We sell to licensed trappers who take mink, marten and muskrat and carry a dozen or more traps on foot.
We want our own body grip trap: a sprung trap that an animal walks or swims into, and that closes on its neck or chest.

1. Volume: 30,000 a year.
2. Opening when set: at least 80 mm wide and 90 mm high at its narrowest, apart from the trigger that hangs in it.
3. Killing: it must pass the humane-killing tests for these species. As a guide, it should grip with about 300 N on a neck pressed down to 10 mm.
4. Release: a push of 0.5 to 6 N at the end of the trigger, from either side, whether the trap is oiled, dry or rusty.
5. Setting: one person, by hand, with no squeeze above 200 N.
6. Safety: it must lock against closing while it is being set, and the lock must come off last, with the fingers clear.
7. Mass: at most 450 g, without its stake.
8. Size: at most 450 mm across when set, to suit bank sets and runs.
9. Anchoring: it is held by a 12 mm stake driven beside it. It must stand a 200 N pull, and an animal or a current must not be able to twist it loose.
10. Environment: a full season in water, mud and frost. Oiling between seasons is acceptable.
11. Cost: at most 5 euros to make, assembled.
12. Maker: a wire-forming shop with small presses and a welding bench. It has no machining and no hardening line, and assembly is by hand in simple fixtures.

**Design reasoning**

**What pulls against what**

Three needs conflict: a 300 N grip, a 200 N hand squeeze and a 450 g trap. Grip comes from energy stored in spring wire, and at a given stress that energy is proportional to the wire's mass. The trap must also store this energy behind a latch that lets go at a few newtons. These points settle the springs first, and the frames and latch follow.

**Two frames on one axis, driven from outside**

Two rectangular rod frames turn on a common axis at mid-height. When set, they stand nearly upright with their top bars 43 mm apart. When released, they turn in opposite senses, and the top bar of each meets the bottom bar of the other.

The obvious drive is a torsion spring round each pivot. Its torque is highest when the trap is set, so a spring that grips with 115 N would load the latch with more than 115 N. Instead I use long-armed springs that float beside the frames. Each arm ends in an eye that encircles a rod of both frames. When set, the eyes sit about 5 mm from the axis and have little leverage. On release they run out to 44 mm and wedge the legs together. I estimate the latch pull at only 30 to 40 N.

One spring would save parts, but it would need twice the force, and its lock would carry 260 N. That is over the hand limit, so there are two springs, one on each side.

**How much spring a hand can set**

The wire is 4.3 mm, wound in 2.5 turns on a 38 mm mean diameter. Its rate is 206,000 × 4.3⁴ / (10.8 × 38 × 2.5) = 68,600 N·mm per turn. Setting winds it 46° tighter, which gives 8,800 N·mm, or about 70 N at the eyes, 128.5 mm from the coil's centre.

At the far side of the coil, 70 N × 147.5 mm over a section modulus of 7.8 mm³ is 1,320 MPa. Curvature raises this to about 1,450 MPa. Oil-tempered chrome-silicon wire of 1,860 MPa takes that, as it yields at about 0.87 × 1,860 = 1,620 MPa, and it arrives hardened, which suits a shop without a hardening line.

With the trap shut, I estimate 27 N left at each eye. Four eyes averaging 48 N over 39 mm release about 7.5 J.

The resulting grip is about 70 N on a 40 mm body and 115 N at 10 mm, without friction. Reaching 300 N at 10 mm needs 2.6 times the spring. The springs now weigh about 150 g, so they alone would weigh 400 g, and a hand would have to hold over 300 N. In this layout, the guide figure can't be met inside the other two limits.

**Frames from four identical bends**

A 5.1 mm pivot pin can't pass through a hole in 4.8 mm rod. So each frame is two U-shaped jaws whose ends bow apart, and together they form a 5.5 mm eye at each pivot. Each tail follows the other jaw's knee for 4.4 mm and is MAG welded there. One bending program makes all four jaws, which serves the cost aim.

The rod is hard-drawn mild steel. I estimate that the grip rises to 200 N as the gap falls to 5 mm. With that at mid-span, a simply supported bar sees 200 × 120 / 4 / 10.9 = 550 MPa, about the yield of the hard-drawn rod, so soft rod would bend. Rod of 4 mm would see about 950 MPa, too much even with some help from the legs. Rod of 6 mm would add about 85 g and bring the trap to about 445 g, with no slack left.

Near each bar the legs have a closing bend, which sets the bar ahead of them. The eyes therefore still have a wedge to climb as the bars come together.

The frames are alike and are shifted by 5 mm along the axis, so they nest with 0.2 mm between the rods. A headed rivet at each side holds both, with 0.4 mm of end play.

**A latch that stays down until it is lifted**

A stamped dog ties the top bars. Its 5.4 mm hole rides on the front bar and its 5.1 mm notch drops over the rear one. The loaded flank leans 3° under the bar, so the pull keeps the dog seated. After a lift of 1.4 mm the bar reaches the rounded lip and slips out.

The lift comes from a folded clip that turns on the rear bar. The floor of its slot lies 0.6 mm below the seated dog and reaches both sides of the bar, so turning it either way raises the dog. A whisker of 1.6 mm galvanised spring wire hangs from the clip, with its tips 90 mm below the bar. I expect release at 35 to 45° of swing.

**Locks that ride on the springs**

Each spring has its own wire hook. A closed loop slides on one arm, and an open catch takes the other. The hook sits 67 mm from the coil's centre and carries 8,800 / 67 = 130 N. Its bend sees 1.4 × 130 × 4 / 2.65 + 130 / 7.1 = 293 MPa, under the wire's yield of 355 MPa. With the trap set, the spring opens about 3 mm before the hook takes its load. To arm the trap, the trapper slides each hook toward the eyes, where the arms are closer together, and swings it off.

**A tether that can't wind up**

Two wire swivels sit on a short 2.4 mm rope. Each has a loop, a wound barrel and a flat ring. The rope runs through ring and barrel to a swaged stop, so the barrel turns freely on it. The stop is only 6 mm across at its widest, little more than the 5.1 mm bore of barrel and ring, so a 7 mm washer goes between them. One loop links through a spring coil and the other takes the stake.

**What the shop makes and buys**

Jaws, springs, hooks, swivels and whisker are formed wire. At 30,000 a year, dog and clip justify progressive dies. This asks for a dog wall no thinner than its plate, and for soft strip in the clip. The pivot rivets are cold headed. Rope, stops, M3 washers and the clip's rivet are bought. Jaws, dog and swivels are oiled, the springs are phosphated and oiled, the whisker's wire is bought galvanised, and the other steel parts are zinc plated.

**Order of assembly**

1. Weld two jaws. Fold the clip over the top bar with the whisker inside, and rivet it.
2. Thread the dog on a third jaw, and weld the second frame nested with the first.
3. Fit the pivot rivets and split their tails.
4. Close one swivel through a coil. Squeeze each spring in a fixture and hook it.
5. Spring the eyes over the frames, through the 2.7 mm gap in each.
6. Thread the rope through swivels and washers, and swage the stops.

**Check against the brief**

- Volume: not shown. The processes suit it, but a year takes 120,000 jaws and 240,000 short weld seams, so the bench time per trap has to be worked out.
- Opening: met. It is about 93 mm wide between the spring eyes and 102 mm high below the dog, against 80 and 90 mm.
- Killing: the 300 N guide is missed, with 115 N at 10 mm. The humane-killing tests are still to be done, and the trap must not be sold for a species until it passes. Reaching the guide takes the larger springs and, as the bars are already near yield, rod of at least 4.8 × ∛2.6 = 6.6 mm, so a trap of at least 360 − 150 + 400 + 135 = 745 g. It also takes over 300 N by hand and about 2.6 × 5.4 = 14 N to fire when rusty, which breaks three limits: does the buyer want that, or the tests run at 115 N first?
- Release: missed when oiled. On dry faces it takes an estimated 0.7 to 1.2 N, but freshly oiled it may fire at 0.4 N. Rusty, it may need 5.4 N. The dog's notch needs a steeper rake, to be worked out and tested oiled and rusty: it must add at least 0.1 N to the 0.4 N, but at most 0.6 N to the 5.4 N. The whisker is spring wire because one leg of soft wire would yield at about 1.3 N. The 6 N limit asks for 6 / 1.3 = 4.6 times the strength of soft wire, or 4.6 × 235 = 1,080 MPa, which spring wire of about 1,800 MPa takes.
- Setting: to be tested. The estimate is 130 N at the hook's place.
- Safety: met, with a separate hook on each spring. The hooks come off last, 93 mm from the coils' centres. That is 128.5 − 93 = 35.5 mm along the springs from the frames' legs, where the fingers are clear of the bars.
- Mass: met, 360 g of the 450 g.
- Size: met, 405 mm of the 450 mm.
- Anchoring: the loop is about 15 mm wide inside, so it passes a 12 mm stake, and both ends swivel. The 200 N pull is to be tested.
- Environment: to be tested. Rust stiffens the trigger, so oiling matters.
- Cost: not costed. Four identical jaws, paired springs and swivels, riveted joints and bought rope parts serve it, but material, bought parts and labour must be priced against the 5 euros.
- Maker: met as to machining and hardening, since no part needs either. Whether your presses can head the pivot rivets is to be settled; otherwise they must be bought.

Some weak spots remain. Fired empty, the bars stop 2.8 mm apart on the dog's eye and flex to about their elastic limit, so empty firing should not become a habit. It can't be ruled out, so the jaws need thicker rod: 5.5 mm would add about 47 g and see 200 × 120 / 4 / 16.3 = 370 MPa at a 5 mm gap. The blow itself is still to be worked out. If a spring is swung square to the shut frames, its eyes can run past the closing bends below a gap of about 8 mm, and the grip is lost. The bends must be reshaped to hold the eyes there too. The tether is only about 310 mm long, so the stake must stand close.

The model that follows still has the 3° notch, the present springs and the 4.8 mm rod. It can't be released until a new notch has fired within your limits, and the thicker rod and new closing bends are drawn and proven. Your answer on the springs is needed too, as it decides which trap goes to the killing tests.

design.py (build123d, millimetres) builds the pieces and their assembly, and ends with product, the parts list, where each made piece names the folder of its shop programs. Its other words: bodies: what moves as one, the first standing still; joins: how the copies of a body hold; joints: a tree, each at 0 in the pose drawn; after: joints that move first; holds_by: the pair that keeps a setting, or hand, or load; flexible: thin and springy; stops: copies that meet at the end of a range; couples: gears, screws, belts and cables; followers: pushed along until they touch; springs: their two ends; order: each copy with the way it comes from, and how far; show: about six seconds of the product at work; set: formed after fitting; along: threaded on before the wire is fixed; in_place: wound, tied or threaded where it sits; limbs: a latch, tab or flap that bends as part of its piece; yearly: how many are made in a year; spec: the ratings, loads, sizes and flows of such a product.

FILE: design.py
from math import acos, asin, atan2, cos, degrees, hypot, radians, sin, tan

from build123d import *


# Jaws, two to a frame: sizes to the rod's centre, from the pivot axis
ROD = 4.8
JAW_WIDTH = 120
BAR_Y, BAR_Z = 21.5, 55
CORNER_R, KNEE_R = 7.5, 4.8
# The closing bend sets each bar ahead of its legs, so the eyes still wedge when the bars meet
CLOSING_LENGTH, CLOSING_ANGLE, CLOSING_R = 16, 52, 23
SEAT_D, SEAT_TILT = 5.5, 12  # pivot eye between the bowed ends of two jaws
LAP_ANGLE = 35  # each tail follows the other jaw's knee and is welded along it
FRAME_SHIFT = ROD + 0.2
PIVOT_Z = BAR_Z + ROD / 2

# Pivot rivets: broad head inside the frames, a shoulder that keeps their play, and a hollow tail split to a star outside
PIN_D, HEAD_D, HEAD_H = 5.1, 10, 2
PIN_GRIP = FRAME_SHIFT + ROD + 0.4
TAIL_D, TAIL_BORE = 4.4, 2.4
STAR_D, STAR_POINTS, PRONG_W = 9.5, 6, 1.8

# Springs: sizes from the coil's centre, arms along +x
SPRING_WIRE = 4.3
COIL_R, COIL_TURNS, COIL_PITCH = 19, 2.5, 4.9
COIL_WIND = 46  # degrees that the coil is wound tighter when set: 70 N at the eyes, 27 N when shut
ARM_ROOT = Vector(0, -COIL_R, COIL_TURNS * COIL_PITCH / 2)
ARM_LENGTH, ARM_TAPER = 108, 0.46
NECK_R, NECK_ANGLE = 8.6, 30
EYE_R, EYE_ANGLE, EYE_FLANK, EYE_TWIST = 11.2, 255, 13, 10
EYE_TAIL = 9  # it stops 2.7 short of the neck, so the eye can be sprung over a rod
SPRING_REACH, SPRING_ASIDE = 128.5, 0.2
SPRING_YAW, SPRING_DROOP, SPRING_ROLL = 3.6, 19, -9

# Safety hooks
HOOK_WIRE, HOOK_R = 3, 4
LOOP_ANGLE, LOOP_TAIL = 207, 8
CATCH_ANGLE, CATCH_TAIL = 140, 5.5  # open enough to pass the arm while the shut frames keep the eyes apart
HOOK_SLACK = 3  # the arms open by this much before the hook takes their load
HOOK_ON, HOOK_OFF = 0.62, 0.86  # shares of the arm's length: holding, and slack enough to swing off; the eyes stop it

# Dog: sizes from its hole, which is pulled against the bar
DOG_X, DOG_T = 5, 2.66
DOG_HOLE, DOG_EYE_R = 5.4, 5.4
DOG_PLAY = (DOG_HOLE - ROD) / 2 - 0.05
DOG_SPAN, DOG_LENGTH, DOG_NOSE = 2 * BAR_Y - DOG_PLAY, 51, 6
DOG_SHOULDER, DOG_THROAT = (10, 11.5), (11.5, 2.5)
NOTCH_D, NOTCH_FLANK, NOTCH_LIP = 5.1, 2.7, 1.3  # narrow, so the clip lifts on the flat edge at either side
NOTCH_RAKE = 3  # the pull keeps the dog down until it is lifted by 1.4

# Trigger: sizes from the bar's centre
CLIP_T, CLIP_WIDTH, CLIP_DROP = 0.91, 15.6, 21
SLOT_FLOOR = NOTCH_FLANK + 0.6  # clear of the seated dog
CLIP_BORE, CLIP_SIDE = 5, SLOT_FLOOR + 1
JOGGLE_ANGLE, JOGGLE_R = 55, 0.5
SLOT_WIDTH = DOG_T + 0.6
PANEL_W, PANEL_L, PANEL_R = 10, 7.5, 1.5
RIVET_D, RIVET_HOLE, RIVET_DROP = 2.5, 2.6, 14
WHISKER_D, WHISKER_LEG, WHISKER_SPLAY = 1.6, 71, 6.5
WHISKER_NECK = 40  # degrees round the panel's lower corners

# Tether: swivel sizes from the ring that seats the washer, loop along +x
SWIVEL_WIRE = 2.3
BARREL_R, BARREL_TURNS, BARREL_PITCH = 3.7, 4.25, 2.5
BARREL_END = -16
RING_ANGLE = 290
LOOP_WIDTH, LOOP_SHOULDER, LOOP_TIP = 18, (26, 8.5), 43.5
CABLE_D, CABLE_LAY = 2.4, 18
WASHER_D, WASHER_BORE, WASHER_T, WASHER_AT = 7, 3.2, 0.5, SWIVEL_WIRE / 2  # ISO 7089 M3
STOP_D, STOP_FLATS, STOP_LENGTH = 6, 4.8, 8
CREASE_R, CREASE_DEPTH = 1.5, 0.4

# Places
PIVOT = Pos(0, 0, PIVOT_Z)
SIDES = [PIVOT, PIVOT * Rot(Z=180)]
DOG = PIVOT * Pos(DOG_X, -BAR_Y, BAR_Z)
TRIGGER = PIVOT * Pos(DOG_X, BAR_Y, BAR_Z)
SPRINGS = [side * Pos(-JAW_WIDTH / 2, SPRING_ASIDE) * Rot(Z=SPRING_YAW) * Rot(Y=-SPRING_DROOP) * Rot(X=SPRING_ROLL)
           * Pos(-SPRING_REACH, 0) for side in SIDES]
SWIVELS = [Pos(-163, -36, 13) * Rot(Z=149) * Rot(Y=-19) * Rot(X=86), Pos(63, -87, 5) * Rot(Z=-3) * Rot(Y=4) * Rot(X=14)]
CABLE_LIE = [(-120, -55.5, 2.3), (-60, -75, 1.5), (15, -85.5, 3.6)]


def wire(path, d):
    with BuildPart() as piece:
        with BuildSketch(Plane(path @ 0, z_dir=path % 0)):
            Circle(d / 2)
        sweep(path=path)
    return piece.part


def straight_on(curve, length):
    return Line(curve @ 1, curve @ 1 + curve % 1 * length)


def bend_on(curve, radius, angle):
    return JernArc(curve @ 1, curve % 1, radius, angle)


def place(location, point):
    return (location * Pos(point)).position


def jaw_path():
    """A U whose ends each turn in at a knee, bow over half of the pivot rivet and lap round the other jaw's knee."""
    bow_r = (SEAT_D + ROD) / 2
    bow = degrees(acos((ROD / 2 + KNEE_R) / (bow_r + KNEE_R)))
    knee = Vector((bow_r + KNEE_R) * sin(radians(bow)), ROD / 2 + KNEE_R)
    crest = Vector(BAR_Y, BAR_Z) - Vector(CLOSING_LENGTH, 0).rotate(Axis.Z, CLOSING_ANGLE)
    leg = crest.rotate(Axis.Z, -SEAT_TILT) - knee
    rise = degrees(atan2(leg.Y, leg.X) + asin(KNEE_R / leg.length))
    with BuildLine(Plane.YZ.offset(-JAW_WIDTH / 2) * Rot(Z=SEAT_TILT)) as end:
        JernArc((-knee.X, ROD / 2), (-1, 0), KNEE_R + ROD, LAP_ANGLE)
        seat = bend_on(JernArc((-knee.X, ROD / 2), (1, 0), KNEE_R, bow), bow_r, -2 * bow)
        x, y, z = bend_on(seat, KNEE_R, bow + rise) @ 1
    with BuildLine() as path:
        add(end.line)
        FilletPolyline((x, y, z), (x, crest.X, crest.Y), (x, BAR_Y, BAR_Z), (-x, BAR_Y, BAR_Z), (-x, crest.X, crest.Y), (-x, y, z),
                       radius=[CLOSING_R, CORNER_R, CORNER_R, CLOSING_R])
        mirror(end.line, Plane.YZ)
    return path.wire()


def make_jaw():
    return wire(jaw_path(), ROD)


def make_pivot_rivet():
    with BuildPart() as rivet:
        Cylinder(HEAD_D / 2, HEAD_H, align=(Align.CENTER, Align.CENTER, Align.MAX))
        fillet(rivet.edges().sort_by(Axis.Z)[0], HEAD_H / 2)
        with BuildSketch():
            Circle(PIN_D / 2)
        extrude(amount=PIN_GRIP)
        with BuildSketch(Plane.XY.offset(PIN_GRIP)):
            Circle(TAIL_D / 2)
            with PolarLocations(STAR_D / 4, STAR_POINTS):
                Rectangle(STAR_D / 2, PRONG_W)
            Circle(TAIL_BORE / 2, mode=Mode.SUBTRACT)
        extrude(amount=(TAIL_D - TAIL_BORE) / 2)
    return rivet.part


def spring_arm():
    """The upper arm, bowed by its load; the lower one is the same, turned over."""
    return Edge.make_tangent_arc(ARM_ROOT, (1, 0, 0), Vector(ARM_LENGTH, 0, 0) + ARM_ROOT * ARM_TAPER)


def spring_path():
    arm = spring_arm()
    across = (arm % 1).cross(Vector(0, 0, 1))
    with BuildLine(Plane(arm @ 1, x_dir=arm % 1, z_dir=across) * Rot(X=EYE_TWIST)) as eye:
        flank = straight_on(JernArc((0, 0), (1, 0), NECK_R, NECK_ANGLE), EYE_FLANK)
        straight_on(bend_on(flank, EYE_R, -EYE_ANGLE), EYE_TAIL)
    leg = [arm, *eye.edges()]
    coil = Pos(Z=-ARM_ROOT.Z) * Rot(Z=90) * Helix(COIL_PITCH, 2 * ARM_ROOT.Z, COIL_R)
    return Wire([*leg, *coil.edges(), *[Rot(X=180) * edge for edge in leg]])


def make_spring():
    return wire(spring_path(), SPRING_WIRE)


def hook_path(loop_angle=LOOP_ANGLE):
    """The closed loop is at +x, the open catch at -x; each bears on the outside of one arm."""
    on_arm = spring_arm() @ HOOK_ON
    half = hypot(on_arm.Y, on_arm.Z) + (SPRING_WIRE + HOOK_WIRE) / 2 + 0.2 - HOOK_R
    with BuildLine() as path:
        shank = Line((-half - HOOK_SLACK, HOOK_R), (half, HOOK_R))
        straight_on(bend_on(shank, HOOK_R, -loop_angle), LOOP_TAIL + HOOK_R * radians(LOOP_ANGLE - loop_angle))
        straight_on(JernArc(shank @ 0, (-1, 0), HOOK_R, CATCH_ANGLE), CATCH_TAIL)
    return path.wire()


def make_safety_hook():
    return wire(hook_path(), HOOK_WIRE)


def dog_corners():
    """The outline as (x, y, corner radius): eye, throat, notch, nose, shoulder."""
    eye, notch, edge, top, rake = DOG_EYE_R, NOTCH_D / 2, -NOTCH_FLANK, ROD / 2, radians(NOTCH_RAKE)
    slot = [(DOG_SPAN + side * notch / cos(rake) + y * tan(rake), y, radius)
            for side, y, radius in ((-1, edge, NOTCH_LIP), (-1, top, top), (1, top, top), (1, edge, NOTCH_LIP))]
    round_eye = eye - 0.1
    return [(-eye, -eye, round_eye), (eye + 1, -eye, round_eye), (*DOG_THROAT, 6), (DOG_SPAN - 9, edge, 20), *slot,
            (DOG_LENGTH, edge, 1.5), (DOG_LENGTH, DOG_NOSE, 2), (*DOG_SHOULDER, 2), (3, eye, 3), (-eye, eye, round_eye)]


def make_dog():
    with BuildPart() as dog:
        with BuildSketch() as outline:
            Polygon(*[corner[:2] for corner in dog_corners()], align=None)
            for x, y, radius in dog_corners():
                fillet(outline.vertices().sort_by_distance((x, y, 0))[0], radius)
        extrude(amount=DOG_T)
        Hole(DOG_HOLE / 2)
    return dog.part


def clip_profile(wrap=90):
    """Half of the strip's inside face: wrap, side, bend, slope, bend, leaf."""
    a, radii = radians(JOGGLE_ANGLE), 2 * JOGGLE_R + CLIP_T
    slope = ((CLIP_BORE - WHISKER_D) / 2 - radii * (1 - cos(a))) / sin(a)
    with BuildLine(Plane.YZ) as profile:
        top = JernArc((0, CLIP_BORE / 2), (1, 0), CLIP_BORE / 2, -wrap)
        side = straight_on(top, CLIP_SIDE + radians(90 - wrap) * (CLIP_BORE + CLIP_T) / 2)
        joggle = bend_on(straight_on(bend_on(side, JOGGLE_R, -JOGGLE_ANGLE), slope), JOGGLE_R + CLIP_T, JOGGLE_ANGLE)
        straight_on(joggle, CLIP_DROP - CLIP_SIDE - radii * sin(a) - slope * cos(a))
    return profile.wire()


def clip_half(wrap=90):
    inside = clip_profile(wrap)
    top, side = inside.order_edges()[:2]
    rivet_at = inside @ 1 - inside % 1 * (CLIP_DROP - RIVET_DROP)
    leaf = Plane(rivet_at, x_dir=(1, 0, 0), z_dir=Vector(1, 0, 0).cross(inside % 1))
    section = Plane(inside @ 0 + Vector(0, 0, CLIP_T / 2), x_dir=(1, 0, 0), z_dir=(0, 1, 0))
    with BuildPart() as half:
        with BuildSketch(section):
            Rectangle(CLIP_WIDTH, CLIP_T)
        sweep(path=inside)
        # The floor of the slot lies under the dog and levers it off the bar
        with BuildSketch(section):
            Rectangle(SLOT_WIDTH, 2 * CLIP_T)
        sweep(path=Wire([top, side.trim(0, 1 - (CLIP_SIDE - SLOT_FLOOR) / side.length)]), mode=Mode.SUBTRACT)
        # A panel pressed into each leaf meets the other and locates the whisker
        for depth, mode in ((0, Mode.ADD), (CLIP_T, Mode.SUBTRACT)):
            with BuildSketch(leaf.offset(depth - WHISKER_D / 2)):
                RectangleRounded(PANEL_W, PANEL_L, PANEL_R)
            extrude(amount=WHISKER_D / 2, taper=-45, mode=mode)
        with Locations(leaf.offset(CLIP_T)):
            Hole(RIVET_HOLE / 2)
    return half.part


def make_trigger_clip(front_wrap=90):
    with BuildPart() as clip:
        add(clip_half())
        add(clip_half(front_wrap), rotation=(0, 0, 180))
    return clip.part


def whisker_path():
    """A hairpin that lies round the clip's panels."""
    radius = PANEL_R + WHISKER_D * sin(radians(45)) + 0.02
    corner, top = PANEL_W / 2 - PANEL_R, PANEL_L / 2 - PANEL_R + radius - RIVET_DROP
    with BuildLine(Plane.XZ) as path:
        side = straight_on(JernArc((corner, top), (1, 0), radius, -90), PANEL_L - 2 * PANEL_R)
        neck = bend_on(bend_on(side, radius, -WHISKER_NECK), radius, WHISKER_NECK + WHISKER_SPLAY)
        straight_on(neck, WHISKER_LEG)
        mirror(about=Plane.YZ)
        Line((-corner, top), (corner, top))
    return path.wire()


def make_whisker():
    return wire(whisker_path(), WHISKER_D)


def make_clip_rivet():
    head_r, head_h = 2.2, 1.5
    with BuildPart() as rivet:
        with BuildSketch(Plane.XZ):
            with BuildLine():
                RadiusArc((0, head_h), (head_r, 0), (head_r**2 + head_h**2) / (2 * head_h))
                Polyline((head_r, 0), (RIVET_D / 2, 0), (RIVET_D / 2, -CLIP_T), (0, -CLIP_T), (0, head_h))
            make_face()
        revolve()
        mirror(about=Plane.XY.offset(-CLIP_T))
    return rivet.part


def swivel_path():
    """A loop that ends in a wound barrel and in a flat ring; the cable runs through both and locks it shut."""
    half, (x, y), start = LOOP_WIDTH / 2, LOOP_SHOULDER, -BARREL_PITCH
    lean = Rot(X=-degrees(asin(BARREL_R / half)))
    ring = lean * Rot(Y=90) * CenterArc((0, 0), BARREL_R, 180, RING_ANGLE)
    winding = lean * Rot(X=180) * Pos(X=start) * Rot(Y=-90)
    barrel = winding * Helix(BARREL_PITCH, BARREL_TURNS * BARREL_PITCH, BARREL_R, lefthand=True)
    last_turn = winding * Pos(Z=BARREL_TURNS * BARREL_PITCH) * Rot(Z=-360 * BARREL_TURNS) * Pos(X=BARREL_R) * Rot(Y=-90)
    tail = last_turn * JernArc((0, 0), (0, -1), 2.5, 90)
    loop = FilletPolyline(barrel @ 0, (start, -half), (x, -y), (LOOP_TIP, 0), (x, y), (0, half), ring @ 0, radius=[7.5, 18, 4.5, 18, 4.5])
    return Wire([*tail.edges(), *barrel.edges(), *loop.edges(), *ring.edges()])


def make_swivel():
    return wire(swivel_path(), SWIVEL_WIRE)


def make_washer():
    with BuildPart() as washer:
        with BuildSketch():
            Circle(WASHER_D / 2)
        extrude(amount=WASHER_T)
        Hole(WASHER_BORE / 2)
    return washer.part


def make_cable_stop():
    with BuildPart() as stop:
        with BuildSketch():
            Circle(STOP_D / 2)
            Rectangle(STOP_D, STOP_FLATS, mode=Mode.INTERSECT)
        extrude(amount=STOP_LENGTH)
        chamfer(stop.edges().filter_by(Plane.XY), 0.5)
        Hole(CABLE_D / 2)
        # The swaging die leaves a crease along each flat
        with BuildSketch():
            with GridLocations(0, STOP_FLATS + 2 * (CREASE_R - CREASE_DEPTH), 1, 2):
                Circle(CREASE_R)
        extrude(amount=STOP_LENGTH, mode=Mode.SUBTRACT)
    return stop.part


def make_cable():
    a, b = [Line(place(s, (WASHER_AT + WASHER_T + STOP_LENGTH, 0)), place(s, (BARREL_END, 0))) for s in SWIVELS]
    span = Spline(a @ 1, *CABLE_LIE, b @ 1, tangents=(a % 1, -(b % 1)))
    steps = round(8 * span.length / CABLE_LAY)
    lay = Spline([place(span.location_at(n / steps, x_dir=(0, 0, 1)) * Rot(Z=45 * n), (CABLE_D / 2, 0)) for n in range(steps + 1)])
    with BuildPart() as cable:
        with BuildSketch(Plane(span @ 0, z_dir=span % 0)):
            Circle(CABLE_D / 3)
            with PolarLocations(CABLE_D / 3 - 0.02, 6):
                Circle(CABLE_D / 6)
        sweep(path=span.edge(), binormal=lay.edge())
        add([wire(end.edge(), CABLE_D) for end in (a, b)])
    return cable.part


if __name__ == "__main__":
    jaw, pin, spring, hook = make_jaw(), make_pivot_rivet(), make_spring(), make_safety_hook()
    swivel, washer, stop = make_swivel(), make_washer(), make_cable_stop()
    on_arm = spring_arm() @ HOOK_ON
    across_arms = Plane((on_arm.X, 0, 0), x_dir=(0, on_arm.Y, on_arm.Z), z_dir=(-1, 0, 0)).location
    trigger_frame, dog_frame = [side * Pos(X=-FRAME_SHIFT / 2) for side in SIDES]
    assembly = Compound(children=[
        trigger_frame * jaw,  # Jaw-1
        trigger_frame * Rot(X=180) * jaw,  # Jaw-2
        dog_frame * jaw,  # Jaw-3
        dog_frame * Rot(X=180) * jaw,  # Jaw-4
        *[side * Pos(X=(PIN_GRIP - JAW_WIDTH) / 2) * Rot(Y=-90) * pin for side in SIDES],  # Pivot rivet
        *[at * spring for at in SPRINGS],  # Spring
        *[at * across_arms * hook for at in SPRINGS],  # Safety hook
        DOG * Pos(Y=DOG_PLAY) * Plane.YZ.offset(-DOG_T / 2).location * make_dog(),  # Dog-1
        TRIGGER * make_trigger_clip(),  # Trigger clip-1
        TRIGGER * make_whisker(),  # Whisker-1
        TRIGGER * Pos(0, -CLIP_T, -RIVET_DROP) * Rot(X=90) * make_clip_rivet(),  # Clip rivet-1
        *[at * swivel for at in SWIVELS],  # Swivel
        *[at * Pos(X=WASHER_AT) * Rot(Y=90) * washer for at in SWIVELS],  # Washer
        *[at * Pos(X=WASHER_AT + WASHER_T) * Rot(Y=90) * stop for at in SWIVELS],  # Cable stop
        Pos() * make_cable(),  # Cable-1
    ])

# Travel: each frame turns until a bar meets the dog's eye, and the springs' eyes run out to the closing bends.
# Without friction the bars clamp with 70 N at a gap of 40 mm, 115 N at 10 mm and 200 N at 5 mm; the whiskers fire at 35 to 45 degrees
SHUT = degrees(atan2(BAR_Z, BAR_Y) - asin((DOG_EYE_R - DOG_PLAY + ROD / 2 + 0.05) / 2 / hypot(BAR_Y, BAR_Z)))
TRIP, ARM_SWING, EYE_RUN = 55, 20, 44
HOOK_SLIDE, HOOK_SWING = 26, 70
HOOKS_SLACK = {"left hook.slide": HOOK_SLIDE, "right hook.slide": HOOK_SLIDE}
HOOKS_OFF = {"left hook.turn": HOOK_SWING, "right hook.turn": HOOK_SWING}
FIRED = {**HOOKS_SLACK, **HOOKS_OFF, "trip": TRIP}
# Each arm: its spring, whether it is the lower arm, and the jaws that its eye rides on
ARMS = {"left front arm": (0, False, "Jaw-2"), "left rear arm": (0, True, "Jaw-1", "Jaw-4"),
        "right rear arm": (1, False, "Jaw-4"), "right front arm": (1, True, "Jaw-2", "Jaw-3")}


def on_spring_arm(name, share):
    n, lower = ARMS[name][:2]
    return place(SPRINGS[n] * Rot(X=180 * lower), spring_arm() @ share)


def arm_limb(name):
    n, lower = ARMS[name][:2]
    side, share = 1 if lower else -1, 0.2
    root = on_spring_arm(name, share)
    start, end = [place(SIDES[n], (-JAW_WIDTH / 2, side * y, 0)) - root for y in (5, EYE_RUN)]
    box = [((spring_arm() @ share).X, min(0, side * 25), -20), (150, max(0, side * 25), 20)]
    return {"name": name, "of": f"Spring-{n + 1}", "box": box, "at": root, "axis": start.cross(end).normalized(), "range": [0, ARM_SWING]}


def hook_joint(name, arm):
    # Once off, a hook can also slide back to the coil
    held, slack = on_spring_arm(arm, HOOK_ON), on_spring_arm(arm, HOOK_OFF)
    return {"name": name, "type": "turn-slide", "on": arm, "moves": name, "at": held, "axis": (slack - held).normalized(),
            "range": {"slide": [0, HOOK_SLIDE], "turn": [0, 270]}, "after": {f"{name}.slide": HOOK_SLIDE}, "slack": True}


def hook_step(n):
    """The hook goes on with its loop still open, where the arms are close, and slides back to its place."""
    chord = spring_arm() @ HOOK_OFF - spring_arm() @ HOOK_ON
    lift = Vector(1, 0, 0).cross(ARM_ROOT).normalized() * -15
    return {"put": [f"Safety hook-{n + 1}"], "path": [place(SPRINGS[n], move) - SPRINGS[n].position for move in (chord, lift)]}


def swivel_step():
    """The open loop goes through the coil ring first, and is turned to its place before it is closed."""
    at = SWIVELS[0]
    return {"put": ["Swivel-1"], "turn": {"at": place(at, (18, 2)), "axis": at.z_axis.direction, "angle": -90},
            "path": [place(at, (-35, -50, 15)) - at.position]}


def swivel_joint(name, on, swivel):
    # The barrel turns all round; it can also run along the slack cable
    return {"name": name, "type": "hinge", "on": on, "moves": name, "at": swivel.position, "axis": swivel.x_axis.direction, "slack": True}


product = {
    "name": "Body grip trap",
    "yearly": 30000,
    "pieces": {
        "Jaw": {"folder": "jaw", "material": "mild steel S235", "finish": "bright steel"},  # hard-drawn C9D, yield 550 MPa
        "Pivot rivet": {"folder": "pivot_rivet", "material": "cold-heading steel C10C", "finish": "zinc steel", "set": True},
        "Spring": {"folder": "spring", "material": "spring steel", "finish": "blackened steel"},
        "Safety hook": {"folder": "safety_hook", "material": "structural steel S355", "finish": "zinc steel", "set": True},
        "Dog": {"folder": "dog", "material": "structural steel S355", "finish": "steel"},
        "Trigger clip": {"folder": "trigger_clip", "material": "steel DC01", "finish": "zinc steel", "set": True},
        "Whisker": {"folder": "whisker", "material": "spring steel", "finish": "zinc steel"},  # drawn wire, bought galvanised
        "Swivel": {"folder": "swivel", "material": "steel C45", "finish": "#6e563c steel", "set": True},  # hard-drawn wire
        "Clip rivet": {"bought": f"RIVET {RIVET_D}x{2 * CLIP_T}"},
        "Washer": {"bought": "ISO7089 M3"},
        "Cable stop": {"bought": "swage stop for 2.4 mm (3/32 inch) rope", "material": "aluminium", "finish": "aluminium"},
        "Cable": {"bought": "galvanised wire rope 7x7, 2.4 mm", "material": "steel", "finish": "zinc steel", "flexible": True}},
    "bodies": {
        "pivots": ["Pivot rivet-1", "Pivot rivet-2"],
        "trigger frame": ["Jaw-1", "Jaw-2"], "dog frame": ["Jaw-3", "Jaw-4"],
        "dog": ["Dog-1"], "trigger": ["Trigger clip-1", "Whisker-1", "Clip rivet-1"],
        "left hook": ["Safety hook-1"], "right hook": ["Safety hook-2"],
        "tether": ["Cable-1", "Cable stop-1", "Cable stop-2", "Washer-1", "Washer-2"], "anchor": ["Swivel-2"]},

    "joins": [
        ["Jaw-1", "Jaw-2", "weld"], ["Jaw-3", "Jaw-4", "weld"],  # MAG seams along the lapped tails
        ["Swivel-1", "Spring-1", "linked"], ["Cable stop-1", "Cable-1", "crimp"], ["Cable stop-2", "Cable-1", "crimp"]],

    "joints": [
        {"name": "close", "type": "hinge", "on": "pivots", "moves": "trigger frame", "at": PIVOT.position, "axis": [-1, 0, 0],
         "range": [0, SHUT], "after": FIRED, "holds_by": ["Dog-1", "Jaw-1"]},
        {"name": "counter", "type": "hinge", "on": "pivots", "moves": "dog frame", "at": PIVOT.position, "axis": [1, 0, 0],
         "range": [0, SHUT]},
        {"name": "trip", "type": "hinge", "on": "trigger frame", "moves": "trigger", "at": TRIGGER.position, "axis": [-1, 0, 0],
         "range": [-80, 80], "holds_by": "load"},
        {"name": "lift", "type": "hinge", "on": "dog frame", "moves": "dog", "at": DOG.position, "axis": [1, 0, 0], "range": [0, 300]},
        hook_joint("left hook", "left front arm"), hook_joint("right hook", "right rear arm"),
        swivel_joint("tether", "pivots", SWIVELS[0]), swivel_joint("anchor", "tether", SWIVELS[1])],
    "stops": [{"joint": "close", "at": SHUT, "between": ["Jaw-2", "Dog-1"]}],
    # The springs float on their eyes, which wedge both frames alike
    "couples": [{"follows": "counter", "drive": "close", "ratio": 1, "between": ["Jaw-3", "Jaw-2"]}],
    "limbs": [arm_limb(name) for name in ARMS],
    "followers": [{"joint": "lift", "between": ["Dog-1", "Trigger clip-1", "Jaw-1"], "toward": -1},
                  *[{"joint": name, "between": [name, *ARMS[name][2:]], "toward": 1} for name in ARMS]],
    "springs": [{"copy": copy, "from": [a, on_spring_arm(a, 0.23)], "to": [b, on_spring_arm(b, 0.23)]} for copy, a, b in (
        ("Spring-1", "left front arm", "left rear arm"), ("Spring-2", "right rear arm", "right front arm"))],
    "order": [
        {"put": ["Jaw-2"]}, {"put": ["Jaw-1"], "from": [0, 0, 1], "travel": 20},
        # A fixture holds the whisker until the clip is closed on it and riveted
        {"put": ["Whisker-1"], "from": [0, 1, 0], "travel": 20},
        {"put": ["Trigger clip-1"], "path": [[0, 1, 0.9], [0, 14, 28]]},
        {"put": ["Clip rivet-1"], "from": [0, -1, 0], "travel": 10},
        {"put": ["Jaw-4"], "from": [0, 0, -1], "travel": 70},
        {"group": "dog jaw", "steps": [{"put": ["Jaw-3"]}, {"put": ["Dog-1"], "along": "Jaw-3"}]},
        {"put": ["@dog jaw"], "from": [0, 0, 1], "travel": 70},
        {"put": ["Pivot rivet-1"], "from": [1, 0, 0], "travel": 20},
        {"put": ["Pivot rivet-2"], "from": [-1, 0, 0], "travel": 20},
        # A fixture squeezes each spring while it is hooked
        {"group": "left spring", "steps": [{"put": ["Spring-1"]}, swivel_step(), hook_step(0)]},
        {"group": "right spring", "steps": [{"put": ["Spring-2"]}, hook_step(1)]},
        {"put": ["@left spring"], "from": [-1, 0, 0], "travel": 40},
        {"put": ["@right spring"], "from": [1, 0, 0], "travel": 40},
        {"put": ["Swivel-2"], "from": [0, 0, 1], "travel": 20},
        *[{"put": [f"{piece}-{n + 1}"], "from": SWIVELS[n].z_axis.direction * (2 * n - 1), "travel": 10}
          for piece in ("Washer", "Cable stop") for n in (0, 1)],
        {"put": ["Cable-1"], "in_place": "threaded"}],
    "show": [{"move": HOOKS_SLACK, "seconds": 1}, {"move": HOOKS_OFF, "seconds": 1}, {"move": {"trip": TRIP}, "seconds": 2},
             {"move": {"close": SHUT}, "seconds": 2}],
    "spec": {"size": [405, None, 124], "grams": 360,
             "loads": [{"on": "Swivel-2", "newtons": 200, "way": [1, 0, 0]}]},
}
